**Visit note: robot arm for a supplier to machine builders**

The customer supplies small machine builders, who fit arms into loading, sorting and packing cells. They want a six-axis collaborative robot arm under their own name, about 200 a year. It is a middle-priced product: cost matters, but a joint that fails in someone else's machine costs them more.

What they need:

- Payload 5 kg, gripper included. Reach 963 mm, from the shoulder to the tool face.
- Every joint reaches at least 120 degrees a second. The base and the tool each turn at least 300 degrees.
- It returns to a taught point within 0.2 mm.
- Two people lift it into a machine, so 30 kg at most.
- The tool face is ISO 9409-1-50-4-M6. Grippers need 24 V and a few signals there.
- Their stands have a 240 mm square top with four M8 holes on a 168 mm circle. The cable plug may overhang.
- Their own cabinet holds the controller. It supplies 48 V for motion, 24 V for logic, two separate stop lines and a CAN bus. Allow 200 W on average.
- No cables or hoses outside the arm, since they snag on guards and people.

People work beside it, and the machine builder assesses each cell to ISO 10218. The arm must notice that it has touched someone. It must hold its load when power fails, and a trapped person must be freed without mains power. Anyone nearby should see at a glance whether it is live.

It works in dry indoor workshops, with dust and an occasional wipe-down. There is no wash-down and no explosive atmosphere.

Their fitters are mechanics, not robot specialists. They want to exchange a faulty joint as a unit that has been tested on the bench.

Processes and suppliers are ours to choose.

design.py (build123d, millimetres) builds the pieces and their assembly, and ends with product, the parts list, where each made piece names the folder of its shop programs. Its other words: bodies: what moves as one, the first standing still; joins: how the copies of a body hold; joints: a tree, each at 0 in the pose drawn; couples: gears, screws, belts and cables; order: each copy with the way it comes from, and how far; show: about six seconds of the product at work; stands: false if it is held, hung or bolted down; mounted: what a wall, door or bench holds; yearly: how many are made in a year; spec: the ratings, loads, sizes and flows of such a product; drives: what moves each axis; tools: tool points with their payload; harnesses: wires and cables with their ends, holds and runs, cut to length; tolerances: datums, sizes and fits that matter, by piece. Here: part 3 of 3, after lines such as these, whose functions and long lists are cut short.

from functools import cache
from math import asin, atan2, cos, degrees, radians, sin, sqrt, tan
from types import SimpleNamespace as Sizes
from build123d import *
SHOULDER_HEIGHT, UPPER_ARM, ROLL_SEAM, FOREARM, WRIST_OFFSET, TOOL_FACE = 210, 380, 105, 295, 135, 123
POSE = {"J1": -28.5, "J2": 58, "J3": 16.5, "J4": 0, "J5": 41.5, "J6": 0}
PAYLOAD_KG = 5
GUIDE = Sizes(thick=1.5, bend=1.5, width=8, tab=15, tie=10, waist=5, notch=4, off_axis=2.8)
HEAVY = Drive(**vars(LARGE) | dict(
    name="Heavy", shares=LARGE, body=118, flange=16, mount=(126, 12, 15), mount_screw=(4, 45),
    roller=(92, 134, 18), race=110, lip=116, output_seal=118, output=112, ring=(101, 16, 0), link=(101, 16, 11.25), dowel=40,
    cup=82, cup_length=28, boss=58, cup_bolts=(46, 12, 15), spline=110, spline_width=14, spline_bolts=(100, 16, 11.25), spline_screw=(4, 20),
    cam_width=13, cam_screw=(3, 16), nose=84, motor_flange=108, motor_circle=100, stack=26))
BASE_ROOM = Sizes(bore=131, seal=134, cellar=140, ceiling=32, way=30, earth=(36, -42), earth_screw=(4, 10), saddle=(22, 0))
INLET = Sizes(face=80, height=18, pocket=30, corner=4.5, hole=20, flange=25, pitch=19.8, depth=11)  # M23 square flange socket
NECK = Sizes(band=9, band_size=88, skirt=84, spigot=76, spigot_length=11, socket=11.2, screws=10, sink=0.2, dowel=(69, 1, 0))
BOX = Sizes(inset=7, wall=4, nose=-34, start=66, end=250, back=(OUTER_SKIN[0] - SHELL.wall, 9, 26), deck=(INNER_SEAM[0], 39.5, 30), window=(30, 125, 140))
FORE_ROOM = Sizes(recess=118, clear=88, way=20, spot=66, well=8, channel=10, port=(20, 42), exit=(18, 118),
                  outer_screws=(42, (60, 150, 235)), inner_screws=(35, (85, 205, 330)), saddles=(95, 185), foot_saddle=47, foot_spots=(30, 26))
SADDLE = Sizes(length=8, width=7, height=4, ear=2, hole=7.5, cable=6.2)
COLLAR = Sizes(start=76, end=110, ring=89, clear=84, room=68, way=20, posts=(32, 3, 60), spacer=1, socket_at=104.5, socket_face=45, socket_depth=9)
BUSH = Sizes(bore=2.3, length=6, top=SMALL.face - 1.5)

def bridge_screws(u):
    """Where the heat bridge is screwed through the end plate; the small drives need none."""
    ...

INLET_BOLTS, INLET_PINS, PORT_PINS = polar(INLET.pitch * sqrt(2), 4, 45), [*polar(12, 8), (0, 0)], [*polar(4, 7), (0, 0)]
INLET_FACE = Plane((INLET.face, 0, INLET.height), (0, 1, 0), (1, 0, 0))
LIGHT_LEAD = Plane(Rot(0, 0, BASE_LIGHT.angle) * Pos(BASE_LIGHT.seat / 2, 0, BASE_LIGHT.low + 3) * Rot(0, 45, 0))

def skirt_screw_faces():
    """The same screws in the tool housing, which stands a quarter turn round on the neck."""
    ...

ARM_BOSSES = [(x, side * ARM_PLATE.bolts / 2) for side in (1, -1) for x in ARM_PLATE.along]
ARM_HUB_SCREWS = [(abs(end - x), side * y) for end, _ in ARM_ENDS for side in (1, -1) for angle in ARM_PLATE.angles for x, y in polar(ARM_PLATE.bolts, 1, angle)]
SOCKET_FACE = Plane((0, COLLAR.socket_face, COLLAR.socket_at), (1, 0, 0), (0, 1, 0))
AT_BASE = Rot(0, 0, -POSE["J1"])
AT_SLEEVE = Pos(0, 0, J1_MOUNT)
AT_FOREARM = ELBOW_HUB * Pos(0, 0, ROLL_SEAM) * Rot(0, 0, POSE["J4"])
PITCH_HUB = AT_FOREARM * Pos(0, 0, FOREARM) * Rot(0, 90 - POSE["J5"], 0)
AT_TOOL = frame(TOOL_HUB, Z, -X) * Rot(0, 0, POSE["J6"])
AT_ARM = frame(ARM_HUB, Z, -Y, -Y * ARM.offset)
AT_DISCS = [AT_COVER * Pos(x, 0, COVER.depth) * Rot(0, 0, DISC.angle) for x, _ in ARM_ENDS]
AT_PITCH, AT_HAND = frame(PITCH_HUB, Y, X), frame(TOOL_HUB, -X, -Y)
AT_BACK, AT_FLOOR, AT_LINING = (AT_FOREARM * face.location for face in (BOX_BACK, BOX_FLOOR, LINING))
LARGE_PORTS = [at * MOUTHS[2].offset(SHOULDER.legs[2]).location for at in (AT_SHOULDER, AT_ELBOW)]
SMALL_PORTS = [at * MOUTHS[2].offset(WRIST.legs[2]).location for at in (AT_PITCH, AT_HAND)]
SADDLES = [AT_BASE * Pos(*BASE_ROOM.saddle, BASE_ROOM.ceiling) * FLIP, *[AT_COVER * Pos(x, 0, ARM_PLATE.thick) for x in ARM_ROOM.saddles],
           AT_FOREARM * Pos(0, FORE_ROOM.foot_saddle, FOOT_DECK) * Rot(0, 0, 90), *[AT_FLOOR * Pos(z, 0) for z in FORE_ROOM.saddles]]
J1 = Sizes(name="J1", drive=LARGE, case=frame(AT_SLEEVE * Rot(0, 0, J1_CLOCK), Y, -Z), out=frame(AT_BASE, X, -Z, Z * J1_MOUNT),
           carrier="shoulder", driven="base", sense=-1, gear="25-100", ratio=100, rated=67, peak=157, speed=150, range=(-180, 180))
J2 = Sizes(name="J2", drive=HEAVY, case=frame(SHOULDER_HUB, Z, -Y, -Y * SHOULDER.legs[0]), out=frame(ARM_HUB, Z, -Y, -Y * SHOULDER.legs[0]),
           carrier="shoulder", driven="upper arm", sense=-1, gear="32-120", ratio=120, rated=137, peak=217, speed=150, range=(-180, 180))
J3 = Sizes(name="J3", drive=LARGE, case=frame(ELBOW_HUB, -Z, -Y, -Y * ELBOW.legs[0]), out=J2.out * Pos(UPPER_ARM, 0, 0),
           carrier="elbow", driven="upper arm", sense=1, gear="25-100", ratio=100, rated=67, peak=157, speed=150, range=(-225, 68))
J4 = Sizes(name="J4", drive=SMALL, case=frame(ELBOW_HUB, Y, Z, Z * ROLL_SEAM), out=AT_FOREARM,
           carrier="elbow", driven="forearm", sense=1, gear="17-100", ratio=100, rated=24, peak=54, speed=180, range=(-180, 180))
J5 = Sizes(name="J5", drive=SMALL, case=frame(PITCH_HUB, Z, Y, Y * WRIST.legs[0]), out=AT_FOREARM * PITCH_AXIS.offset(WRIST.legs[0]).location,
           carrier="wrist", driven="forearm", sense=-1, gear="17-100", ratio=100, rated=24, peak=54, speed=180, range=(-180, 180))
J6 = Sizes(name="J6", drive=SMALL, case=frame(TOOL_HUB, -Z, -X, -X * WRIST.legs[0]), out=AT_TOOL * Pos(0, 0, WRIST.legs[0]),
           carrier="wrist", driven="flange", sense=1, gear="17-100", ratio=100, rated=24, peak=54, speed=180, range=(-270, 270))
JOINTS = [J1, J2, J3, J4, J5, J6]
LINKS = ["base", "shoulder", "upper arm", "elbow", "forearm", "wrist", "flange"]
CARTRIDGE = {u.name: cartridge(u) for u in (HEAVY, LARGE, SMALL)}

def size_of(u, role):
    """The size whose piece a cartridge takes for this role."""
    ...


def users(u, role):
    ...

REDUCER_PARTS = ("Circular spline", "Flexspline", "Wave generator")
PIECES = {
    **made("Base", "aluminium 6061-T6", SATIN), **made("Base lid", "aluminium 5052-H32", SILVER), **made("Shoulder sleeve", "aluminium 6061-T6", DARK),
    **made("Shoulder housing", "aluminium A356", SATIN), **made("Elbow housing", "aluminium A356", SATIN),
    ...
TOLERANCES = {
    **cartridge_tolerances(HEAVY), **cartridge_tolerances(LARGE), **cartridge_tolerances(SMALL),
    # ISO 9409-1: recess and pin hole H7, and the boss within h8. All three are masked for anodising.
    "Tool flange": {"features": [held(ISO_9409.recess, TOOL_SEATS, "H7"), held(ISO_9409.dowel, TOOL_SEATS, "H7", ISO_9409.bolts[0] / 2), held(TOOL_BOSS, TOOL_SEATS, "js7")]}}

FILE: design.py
# ================================================================ bodies, joints and joins
def copies(name, last, first=1):
    return [f"{name}-{k}" for k in range(first, last + 1)]


def own(j, *roles):
    """The names of these pieces' copies in one joint's cartridge."""
    names = []
    for role in roles:
        if role in REDUCER_PARTS:
            names.append(f"{role} {j.gear.replace('-', ' i')}-{[other.name for other in JOINTS if other.gear == j.gear].index(j.name) + 1}")
        else:
            u, count = size_of(j.drive, role), len(CARTRIDGE[j.drive.name][role][1])
            place = [other.name for other in users(u, role)].index(j.name)
            names += copies(f"{u.name} {role}", (place + 1) * count, place * count + 1)
    return names


def point(at, *spot):
    return [round(v, 3) for v in (at * Pos(*spot)).position]


def way(at, *direction):
    return [round(v, 6) for v in (at * Pos(*direction)).position - at.position]


PLATE_SCREWS = copies("Plate screw", len(ARM_BOSSES + ARM_HUB_SCREWS))
BODIES = {
    "base": ["Base-1", "Base light-1", "Base seal-1"],
    "shoulder": ["Shoulder housing-1", "Shoulder sleeve-1", *copies("Sleeve screw", 12), "Sleeve dowel-1", "Large cap-1", "Large O-ring-1", "Shoulder seam ring-1"],
    "upper arm": ["Upper arm-1", "Upper arm plate-1", *PLATE_SCREWS, "Upper arm cover-1", "Arm gasket-1", *copies("Cover post", 8), *copies("Cover screw", 8), *copies("Light disc", 2), *copies("Light bar", 2),
                  *copies("Light board", 2), *copies("Light screw", 4), *copies("Link screw", 40, 13), *copies("Tie saddle", 4, 2), *copies("Saddle screw", 4, 2)],
    "elbow": ["Elbow housing-1", "Large cap-2", "Large O-ring-2", "Elbow seam ring-1", "Roll seam ring-1"],
    "forearm": ["Forearm-1", "Forearm inner cover-1", "Forearm outer cover-1", "Inner gasket-1", "Outer gasket-1", *copies("Cover boss", 6), *copies("Inner cover screw", 6),
                *copies("Outer cover screw", 6), *copies("Forearm screw", 16), *copies("Tie saddle", 7, 5), *copies("Saddle screw", 7, 5)],
    "wrist": ["Pitch housing-1", "Tool housing-1", *copies("Neck screw", NECK.screws), "Neck dowel-1", "Neck band-1", *copies("Small cap", 2), *copies("Small O-ring", 2),
              "Pitch seam ring-1", "Tool seam ring-1"],
    "flange": ["Tool flange-1", "Tool collar-1", *copies("Flange screw", 6), "Flange dowel-1", "Tool socket-1", "Tool board-1", *copies("Tool board spacer", 3),
               *copies("Tool board screw", 3), *copies("Collar screw", 8), "Cable bush-1"]}
# A cap holds by the friction of its O-ring, squeezed 20%: about 110 N large and 70 N small. A screwdriver in its notch lifts it.
CAPPED = {"Shoulder": ("Large", 1), "Elbow": ("Large", 2), "Pitch": ("Small", 1), "Tool": ("Small", 2)}
JOINS = [*[[f"{size} O-ring-{k}", other, "press"] for name, (size, k) in CAPPED.items() for other in (f"{size} cap-{k}", f"{name} housing-1")],
         ["Light disc-1", "Upper arm cover-1", "snap"], ["Light disc-2", "Upper arm cover-1", "snap"], ["Flange dowel-1", "Tool collar-1", "press"],
         ["Cable bush-1", *own(J6, "cable tube"), "press"], *[[piece, "Forearm inner cover-1", "glue"] for piece in ("Inner gasket-1", *copies("Cover boss", 6))],
         ["Outer gasket-1", "Forearm outer cover-1", "glue"], ["Arm gasket-1", "Upper arm-1", "glue"],
         ["Base light-1", "Base-1", "glue"], ["Base seal-1", "Base-1", "press"], ["Sleeve dowel-1", "Shoulder sleeve-1", "press"], ["Neck dowel-1", "Pitch housing-1", "press"]]
# The glue on round seats is retaining compound, but silicone adhesive under the base light, whose sleeve takes no other. Liquid gaskets between the drive housing and its roller bearing and motor housing keep the gear's grease in
# The ranges are the controller's, which also keeps the links off each other and off the floor.
# Rated is the reducer's torque for its full life at 2000 rpm. Stretched level with the payload, J2 holds 123 N m, J3 54, J4 and J5 12.
# With gears of 75%, 0.28 N m for a large rotor's seals and bearings, and 4 N m for its output seal and seam ring, J2's rated torque takes 1.85 of its motor's 2.2 N m,
# and that of J1 and J3 1.23 of 1.6. J2's peak is its board's; the brakes hold 216 N m there, and 180 at J1 and J3.
HINGES, COUPLES, DRIVES = [], [], []
for j, parent, child in zip(JOINTS, LINKS, LINKS[1:]):
    rotor, centre = f"{j.name} rotor", point(j.case, 0, 0, j.drive.flange + j.drive.roller[2] / 2)
    for side, body, part in zip(("case", "out", "rotor"), (j.carrier, j.driven, rotor), REDUCER_PARTS):
        BODIES.setdefault(body, []).extend(own(j, *[role for role, (turns, _) in CARTRIDGE[j.drive.name].items() if turns == side], part))
    JOINS += [[*own(j, a, b), how] for a, b, how in (
        ("stator", "motor housing", "glue"), ("rotor", "rotor shaft", "glue"), ("tube seal", "Wave generator", "press"), ("case dowel", "drive housing", "press"),
        ("input seal", "motor housing", "press"), ("output seal", "roller bearing outer", "press"), ("cable tube", "output flange", "press"), ("dowel", "output flange", "press"))]
    JOINS += [[*own(j, "gap pad", "heat bridge"), "glue"]] if bridge_screws(j.drive) else []
    JOINS += [[copy, seat, how] for role, seats, how in (
        ("motor bearing outer", ("motor housing", "end plate"), "glue"), ("motor bearing inner", ("rotor shaft",) * 2, "press"),
        ("encoder head", ("drive board",) * len(j.drive.heads), "solder")) for copy, seat in zip(own(j, role), own(j, *seats))]
    HINGES += [{"name": j.name, "type": "hinge", "on": parent, "moves": child, "at": centre, "axis": way(j.case, 0, 0, j.sense), "range": [end - POSE[j.name] for end in j.range]},
               {"name": rotor, "type": "hinge", "on": j.carrier, "moves": rotor, "at": point(j.case, 0, 0, j.drive.wall), "axis": way(j.case, 0, 0, j.sense if j.carrier == parent else -j.sense)}]
    COUPLES.append({"follows": rotor, "drive": j.name, "ratio": -j.ratio, "between": own(j, "Wave generator", "Flexspline"), "unit": True})
    DRIVES.append({"joint": j.name, "by": own(j, "stator", "rotor"), "rated": j.rated, "peak": j.peak, "speed": j.speed, "brake": True})


# ================================================================ order of assembly
def put(names, at=None, side=1, travel=60):
    """A step in which the copies come along the z axis of a frame."""
    return {"put": [names] if isinstance(names, str) else names, **({"from": way(at, 0, 0, side), "travel": travel} if at else {})}


def cartridge_order(j):
    def front(*roles):
        return put(own(j, *roles), j.case, 1, 130)

    def rear(*roles):
        return put(own(j, *roles), j.case, -1, 130)

    def bearing(k):
        return put(own(j, "motor bearing outer", "motor bearing inner")[k::2], j.case, -1, 130)

    cooling = [rear(role) for role in ("heat bridge", "bridge screw", "gap pad") if bridge_screws(j.drive)]
    return [
        # Tube and dowel are pressed into the bare flange, which lies on a hollow anvil: no bearing or gear takes the force.
        {"group": f"{j.name} flange", "steps": [put(own(j, "output flange")), front("cable tube"), front("dowel")]},
        {"group": f"{j.name} output", "steps": [put(own(j, "roller bearing outer", "roller bearing inner")), front("output seal"), put(f"@{j.name} flange", j.case, 1, 130), front("ring screw"),
                                                rear("Flexspline"), rear("cup screw")]},
        {"group": f"{j.name} board", "steps": [put(own(j, "drive board")), front("encoder head")]},
        # The cup, still round, slides into the rigid ring without load, and its mesh is seen from behind. The wave generator goes in last, on the motor and over the tube, while its shaft is turned by the tail.
        {"group": f"{j.name} gear", "steps": [put(own(j, "drive housing")), rear("case dowel"), front("Circular spline"), front("spline screw"),
                                              put(f"@{j.name} output", j.case, 1, 130), front("keeper screw")]},
        {"group": f"{j.name} motor", "steps": [
            put(own(j, "motor housing")), bearing(0), front("input seal"), rear("stator"), front("rotor shaft"), rear("rotor"), bearing(1),
            rear("end plate"), rear("pillar"), front("Wave generator"), front("tube seal"), front("cam screw")]},
        {"group": f"{j.name} drive", "steps": [
            put(f"@{j.name} gear"), {**put(f"@{j.name} motor", j.case, -1, 130), "turn": {"at": point(j.case, 0, 0, 0), "axis": way(j.case, 0, 0, 1), "angle": 30}},
            rear("motor screw"), rear("brake", "brake disc"), rear("brake screw"),
            rear("motor encoder ring"), rear("output encoder ring"), *cooling, put(f"@{j.name} board", j.case, -1),
            rear("guide post"), rear("cable guide"), rear("guide screw"), rear("board screw")]}]


def load(j):
    return [put(f"@{j.name} drive", j.case, 1, 130), put(own(j, "mount screw"), j.case)]


def saddles(first, last):
    return [put(copies(name, last, first), SADDLES[first - 1]) for name in ("Tie saddle", "Saddle screw")]


def cap_order(size, k, port):
    return [{"group": f"{size} cap {k}", "steps": [put(f"{size} cap-{k}"), {"put": [f"{size} O-ring-{k}"], "in_place": "opened"}]}, put(f"@{size} cap {k}", port, 1, 30)]


def light_order(k, at):
    return [{"group": f"light {k}", "steps": [put(f"Light disc-{k}"), put(f"Light bar-{k}", at, -1), put(f"Light board-{k}", at, -1), put(copies("Light screw", 2 * k, 2 * k - 1), at, -1)]},
            put(f"@light {k}", at)]

ORDER = [
    *[step for j in JOINTS for step in cartridge_order(j)],
    {"group": "sleeve", "steps": [put("Shoulder sleeve-1"), put("Sleeve dowel-1", AT_SLEEVE)]},
    {"group": "shoulder", "steps": [put("Shoulder housing-1"), put("@sleeve", J1.case), put(copies("Sleeve screw", 12), J1.case, 1, 80), *load(J1), *load(J2)]},
    {"group": "elbow", "steps": [put("Elbow housing-1"), *load(J3), *load(J4), put("Elbow seam ring-1", J3.case)]},
    {"group": "pitch", "steps": [put("Pitch housing-1"), put("Neck dowel-1", PITCH_HUB), *load(J5), put("Pitch seam ring-1", J5.case)]},
    {"group": "hand", "steps": [put("Tool housing-1"), *load(J6)]},
    {"group": "inner cover", "steps": [put("Forearm inner cover-1"), put(copies("Cover boss", 6), AT_BACK), {"put": ["Inner gasket-1"], "from": way(AT_FOREARM, 0, 0.8, -0.6), "travel": 60}]},
    {"group": "outer cover", "steps": [put("Forearm outer cover-1"), put("Outer gasket-1", AT_BACK, -1)]},
    put("Base-1"), put("Base light-1", AT_BASE), put("Base seal-1", AT_BASE), put("Base socket-1", AT_BASE * INLET_FACE.location), put(copies("Socket screw", 4), AT_BASE * INLET_FACE.location), *saddles(1, 1),
    put("@shoulder", AT_BASE, 1, 100), put(copies("Link screw", 12), J1.out), put("Earth screw-1", J1.out), put("Base lid-1", J1.out), put(copies("Lid screw", 4), J1.out),
    put("Shoulder seam ring-1", J2.case), put("Upper arm-1", AT_ARM), put(copies("Link screw", 28, 13), AT_ARM),
    put("@elbow", AT_ARM, -1), put(copies("Link screw", 40, 29), AT_ARM), put("Upper arm plate-1", AT_ARM), put(PLATE_SCREWS, AT_ARM),
    *saddles(2, 4), put(copies("Cover post", 8), AT_ARM),
    put("Roll seam ring-1", J4.case), put("Forearm-1", J4.case), put(copies("Forearm screw", 8), J4.case), *saddles(5, 5), *saddles(6, 7),
    {"put": ["@inner cover"], "from": way(AT_FOREARM, 0, -0.8, 0.6), "travel": 150}, put(copies("Inner cover screw", 6), AT_BACK),
    put("@pitch", J5.case, -1), put(copies("Forearm screw", 16, 9), J5.case), put("@hand", PITCH_HUB),
    *[put(f"Neck screw-{k}", AT_HAND * face.location, 1, 15) for k, face in enumerate(skirt_screw_faces(), 1)], {"put": ["Neck band-1"], "in_place": "opened"},
    put("Tool seam ring-1", AT_TOOL), put("Tool collar-1", AT_TOOL), put(copies("Collar screw", 8), AT_TOOL), put("Tool socket-1", AT_TOOL * SOCKET_FACE.location, 1, 25),
    put("Cable bush-1", AT_TOOL), put(copies("Tool board spacer", 3), AT_TOOL), put("Tool board-1", AT_TOOL), put(copies("Tool board screw", 3), AT_TOOL),
    put("Flange dowel-1", AT_TOOL), put("Tool flange-1", AT_TOOL), put(copies("Flange screw", 6), AT_TOOL),
    put("@outer cover", AT_BACK, 1, 80), put(copies("Outer cover screw", 6), AT_BACK),
    put("Arm gasket-1", AT_ARM), put("Upper arm cover-1", AT_ARM), put(copies("Cover screw", 8), AT_ARM),
    *[step for k, at in enumerate(AT_DISCS, 1) for step in light_order(k, at)],
    *[step for size, ports in (("Large", LARGE_PORTS), ("Small", SMALL_PORTS)) for k, port in enumerate(ports, 1) for step in cap_order(size, k, port)]]


# ================================================================ wiring
# Rails, all safety extra-low voltage, from the cabinet through the M23 socket. The cabinet holds their fuses, the safety relay and the braking resistor.
#   +48V   6 A without end (15 A for a second), fuse 6.3 A slow: motors. The stop button opens the cabinet's two contactors in this rail.
#   +24V   1 A, electronic fuse 1.5 A: lights, tool port (0.6 A, limited to 0.75 A on its board), and each board's 3.3 V converter, which thus runs on after a stop.
#   STO_A  24 V, 17 mA, fuse 0.5 A. Without it a coupler on each board holds all six switches open, and opens a switch in the brake's return.
#   STO_B  24 V, 1.5 A, electronic fuse 2 A: the brakes' only supply. Without it a second coupler shuts the gate driver down.
#          The stop button drops both. Either alone takes the torque away and lets the springs close the brakes; the controllers only watch, through 100k.
#          To free a person without power, a keyed hold-to-run button within reach of the arm puts the cabinet's battery on STO_B and, reversed, on STO_A. On all six boards a third coupler
#          then shorts the windings and lifts the brake: each axis can be pushed by hand, and the loaded arm sinks at 7 degrees a second at most. The caps stay on.
#   PE     to the earth screw in the base; the links carry no mains and have no earth of their own.
# The bus loops through J1 and J2 of the six drive boards and ends on the tool board. Each wire and contact bears the fuse in front of it.
# In every harness CANH and CANL are the two cores of one twisted pair without a jacket, 20 mm lay, opened only at the plugs.
# The wires are fine-stranded in PTFE and lie loose in the bores, where a jacketed cable would not bear the turn. They are tied with each axis in the middle of its range,
# and twist 1440 degrees a metre in J1 to J3 and 1760 in J4 and J5 (AWG18 bears 2000), and 2670 in J6 (AWG26 bears 3900).
# Each motor: three half bridges (100 V) with four-terminal shunts on its drive board, J3, motor leads. At rated torque J2 takes 15 A (22 A peak), J1 and J3 11 A,
# the small ones 4 A (7.6 A peak). A large board's four hybrid capacitors take 1.7 A of ripple each and bear 3 A; a 51 V suppressor on each board clamps the rail.
# J2's winding thermistor: J6 of its board, sensor leads.
# Each brake: two low-side switches in series with 9.6 V on their gates and a Zener clamp, J4, brake leads. Each encoder head is soldered to its drive board and read by SPI.
# Each light: low-side switch, J5 of the boards of axes 1 to 3, inlet and upper arm harnesses. Tool port: tool board J2, the socket's own leads.
# A net's colour, AWG and amps.
BUS = {"+48V": ("red", 18, 6), "GND": ("black", 20, 4.5), "+24V": ("orange", 26, 1.5), "STO_A": ("violet", 26, 0.05), "STO_B": ("blue", 24, 2),
       "CANH": ("twisted pair yellow", 26, 0.05), "CANL": ("twisted pair green", 26, 0.05)}
BUS_PINS, TOOL_PINS = ["+48V", "+24V", "STO_A", "CANH", "GND", "STO_B", "GND", "CANL"], ["+24V", "GND", "CANH", "CANL"]
TOOL_PORT = {"RS485_A": "white", "RS485_B": "brown", "IN_1": "green", "IN_0": "yellow", "TOOL_24V": "grey", "OUT_1": "pink", "OUT_0": "blue", "GND": "red"}
CONTACT = {"amps": 8.5}  # Micro-Fit contacts for AWG18


def plug(j, use, **more):
    end = {"board": own(j, "drive board")[0], "ref": f"J{list(j.drive.plugs).index(use) + 1}", **more}
    # The two bus sockets have no key: either plug works in either
    return {**end, **CONTACT, "keyed": "both bus sockets carry the same nets on the same pins"} if use in ("bore", "link") else end


def guide_tie(j):
    return {"tie": own(j, "cable guide")[0], "at": point(j.case, -1.3 if j is J6 else -0.4, 0, j.drive.board_top - j.drive.post - GUIDE.tie), "along": way(j.case, 0, 0, 1)}


def saddle_tie(k):
    return {"tie": f"Tie saddle-{k}", "at": point(SADDLES[k - 1], 0, 0, SADDLE.cable), "along": way(SADDLES[k - 1], 1, 0, 0)}


def bore_mouth(j):
    return point(j.out, 0, 0, j.drive.face - 2)


def sleeved(*via):
    return {"via": list(via), "cover": "braid"}


def bus_wires(pins=BUS_PINS, nets=BUS):
    """One wire from the bus at end a to each of these pins at end b."""
    free, wires = dict(enumerate(BUS_PINS, 1)), []
    for pin, net in enumerate(pins, 1):
        start, (colour, gauge, amps) = next(k for k in free if free[k] == net), nets[net]
        wires.append([free.pop(start), f"a.{start}", f"b.{pin}", f"AWG{gauge} flex PTFE {colour}", amps])
    return wires


def bus_link(name, first, second, after, length):
    return {"name": name, "after": after, "ends": {"a": plug(first, "link"), "b": plug(second, "link")}, "runs": [["a", length, "b"]], "wires": bus_wires()}


def inline(side, **more):
    """One half of the plug pair in the forearm. Its contacts are threaded through the drive's bore before the housing goes on."""
    return {"on": "Forearm-1", "by": "Micro-Fit 2x4", "at": point(AT_FLOOR, BOX.window[2], 0, 3.6), "out": way(AT_FLOOR, side, 0, 0), "row": way(AT_FLOOR, 0, 1, 0),
            "fitted_in_place": True, **CONTACT, **more}


def leads(j, use, unit, y, start, length, pitch, wires):
    """A unit's own leads, which rise through the board's notch and turn over into their plug."""
    u = j.drive
    return {"name": f"{j.name} {use} leads", "after": own(j, "board screw")[0],
            "ends": {"a": {"on": own(j, unit)[0], "by": "lead", "at": point(j.case, 0, y, start), "out": way(j.case, 0, 0, -1), "row": way(j.case, 1, 0, 0), "pitch": pitch}, "b": plug(j, use)},
            "runs": [["a", length, point(j.case, 0, y, u.board_top - 4), "b"]], "wires": [[net, f"a.{k}", f"b.{k}", *wire] for k, (net, *wire) in enumerate(wires, 1)]}


HARNESSES = []
for j in JOINTS:
    gauge, amps, motor_lead, brake_lead = {"Small": (22, 4, 62, 35), "Large": (18, 11, 80, 36), "Heavy": (18, 15, 80, 36)}[j.drive.name]
    phases, radius = [(net, f"AWG{gauge} silicone {colour}", amps) for net, colour in zip("UVW", ("red", "white", "black"))], j.drive.lead_radius
    HARNESSES += [leads(j, "motor", "stator", -radius, j.drive.stator_back, motor_lead, j.drive.lug / 4, phases),
                  leads(j, "brake", "brake", radius, j.drive.brake_back + 1, brake_lead, 2, [("STO_B", "AWG26 silicone blue", 0.3), ("BRAKE", "AWG26 silicone white", 0.3)])]
HARNESSES.append(leads(J2, "sensor", "stator", 2.6 - HEAVY.lead_radius, HEAVY.stator_back, 62, 1, [("FAULT", "AWG28 PTFE yellow", 0.001), ("GND", "AWG28 PTFE black", 0.001)]))

AT_INLET, AT_PORT = AT_BASE * INLET_FACE.location, AT_TOOL * SOCKET_FACE.location
AT_LEAD = AT_BASE * LIGHT_LEAD.location
HARNESSES += [
    # The inlet's wires are soldered to the socket at the bench, and go into the base with it. The light's leads go in through their own hole, before their plug is fitted
    {"name": "Inlet", "after": "Earth screw-1",
     "ends": {"a": {"on": "Base socket-1", "by": "solder", "at": point(AT_INLET, 0, 0, -INLET.depth), "out": way(AT_INLET, 0, 0, -1),
                    "pins": {str(k): point(AT_INLET, *spot, -INLET.depth) for k, spot in enumerate(INLET_PINS, 1)}},
              "b": plug(J1, "bore"), "earth": {"on": "Earth screw-1", "by": "ring M4", "at": point(AT_BASE, *BASE_ROOM.earth, BASE_ROOM.ceiling), "out": way(AT_BASE, 0, 1, 0), "row": [0, 0, -1]},
              "feed": plug(J1, "light", fitted_in_place=True),
              "light": {"on": "Base light-1", "by": "lead", "at": point(AT_LEAD, 0, 0, 0), "out": way(AT_LEAD, 0, 0, -1), "row": way(AT_LEAD, 0, 1, 0), "pitch": 1}},
     "holds": {"saddle": saddle_tie(1), "guide": guide_tie(J1)},
     "runs": [["a", 50, "saddle", 154, bore_mouth(J1), "guide"], sleeved("guide", 48, "b"), ["a", 60, "earth"],
              ["guide", 45, "feed"], ["saddle", 65, point(AT_BASE, 40, 15, 22), point(AT_LEAD, 0, 0, -16), "light"]],
     "wires": bus_wires() + [["PE", "a.9", "earth.1", "1 mm2 green-yellow"], ["+24V", "feed.1", "light.1", "AWG26 flex PTFE orange", 0.06], ["LIGHT", "feed.2", "light.2", "AWG26 flex PTFE white", 0.06]]},
    bus_link("Shoulder link", J1, J2, own(J2, "mount screw")[0], 95),
    {"name": "Upper arm", "after": "Saddle screw-2",
     "ends": {"a": plug(J2, "bore"), "b": plug(J3, "bore"), "feed 1": plug(J2, "light"), "feed 2": plug(J3, "light"), **{f"light {k}": {"board": f"Light board-{k}", "ref": "J1"} for k in (1, 2)}},
     "holds": {"guide 2": guide_tie(J2), "guide 3": guide_tie(J3), **{f"saddle {k}": saddle_tie(k) for k in (2, 3, 4)}},
     "runs": [sleeved("a", 48, "guide 2"), ["guide 2", 205, bore_mouth(J2), "saddle 2"], sleeved("saddle 2", 127, "saddle 3", 127, "saddle 4"), ["saddle 4", 195, bore_mouth(J3), "guide 3"],
              sleeved("guide 3", 48, "b"), ["guide 2", 45, "feed 1"], ["guide 3", 45, "feed 2"],
              ["saddle 2", 150, point(SADDLES[1], 22, -15, 10), point(SADDLES[1], -10, -25, 10), "light 1"], ["saddle 4", 150, point(SADDLES[3], -22, -15, 10), point(SADDLES[3], 10, -25, 10), "light 2"]],
     "wires": bus_wires() + [[net, f"feed {k}.{pin}", f"light {k}.{pin}", f"AWG26 flex PTFE {colour}", 0.06] for k in (1, 2) for pin, net, colour in ((1, "+24V", "orange"), (2, "LIGHT", "white"))]},
    bus_link("Elbow link", J3, J4, own(J4, "mount screw")[0], 80),
    {"name": "Roll", "after": "Saddle screw-6", "ends": {"a": plug(J4, "bore"), "b": inline(-1)},
     "holds": {"guide": guide_tie(J4), **{f"saddle {k}": saddle_tie(k) for k in (5, 6)}},
     "runs": [sleeved("a", 38, "guide"), ["guide", 151, bore_mouth(J4), "saddle 5"], sleeved("saddle 5", 100, point(AT_FLOOR, FORE_ROOM.port[1], 0, -12), "saddle 6"), ["saddle 6", 39, "b"]], "wires": bus_wires()},
    {"name": "Pitch", "after": "Forearm screw-9", "ends": {"a": inline(1, mates="Roll.b"), "b": plug(J5, "bore")},
     "holds": {"saddle 7": saddle_tie(7), "guide": guide_tie(J5)},
     "runs": [["a", 39, "saddle 7", 233, point(AT_FOREARM, 0, FORE_ROOM.exit[1], BOX.end), bore_mouth(J5), "guide"], sleeved("guide", 38, "b")], "wires": bus_wires()},
    bus_link("Wrist link", J5, J6, "Neck band-1", 130),
    # The tool wires are threaded first, and the slit bush is laid round them before it is pushed into the tube
    {"name": "Tool", "after": "Tool board screw-1", "ends": {"a": plug(J6, "bore"), "b": {"board": "Tool board-1", "ref": "J1", "fitted_in_place": True}},
     "holds": {"guide": guide_tie(J6), "bush": {"by": "Cable bush-1", "at": point(J6.out, 0, 0, BUSH.top - BUSH.length / 2), "along": way(J6.out, 0, 0, 1)}},
     "runs": [sleeved("a", 34, "guide"), ["guide", 105, "bush", 26, "b"]], "wires": bus_wires(TOOL_PINS, BUS | {"GND": ("black", 26, 1.5)})},
    {"name": "Tool port", "after": "Tool board screw-1",
     "ends": {"a": {"on": "Tool socket-1", "by": "lead", "at": point(AT_PORT, 0, 0, 1 - COLLAR.socket_depth), "out": way(AT_PORT, 0, 0, -1),
                    "pins": {str(k): point(AT_PORT, *spot, 1 - COLLAR.socket_depth) for k, spot in enumerate(PORT_PINS, 1)}}, "b": {"board": "Tool board-1", "ref": "J2", "fitted_in_place": True}},
     "runs": [["a", 27, "b"]], "wires": [[net, f"a.{k}", f"b.{k}", f"AWG28 {colour}", 0.6 if net in ("TOOL_24V", "GND") else 0.1] for k, (net, colour) in enumerate(TOOL_PORT.items(), 1)]}]

product = {
    "name": "Six-axis collaborative robot arm",
    "yearly": 200,
    "pieces": PIECES, "bodies": BODIES, "joins": JOINS, "joints": HINGES, "couples": COUPLES, "drives": DRIVES,
    "tools": [{"on": "Tool flange-1", "at": point(AT_TOOL, 0, 0, TOOL_FACE), "payload_kg": PAYLOAD_KG}],
    "harnesses": HARNESSES, "order": ORDER, "tolerances": TOLERANCES,
    "show": [{"light": True, "seconds": 0.3},
             {"move": {"J1": -35, "J2": -88, "J3": -4, "J5": 6, "J6": 45}, "seconds": 1.5},
             {"move": {"J1": 10, "J2": -55, "J3": -25, "J4": 80, "J5": 20, "J6": 135}, "seconds": 1.2},
             {"move": {"J1": 70, "J2": -60, "J3": -30, "J4": -45, "J5": -25, "J6": 0}, "seconds": 1.2},
             {"move": {"J1": 100, "J2": -100, "J3": -26, "J4": 0, "J5": 16, "J6": -140}, "seconds": 1.3},
             {"move": {j.name: 0 for j in JOINTS}, "seconds": 1.5}],
    "stands": False, "mounted": ["Base-1"],
    "spec": {"grams": 25700, "volts": 48, "watts": 200, "mates": [["Tool flange-1", "PCD 50"], ["Base-1", "PCD 168"]],
             "loads": [{"on": "Tool flange-1", "newtons": 10 * PAYLOAD_KG, "way": [0, 0, -1]}]},
}
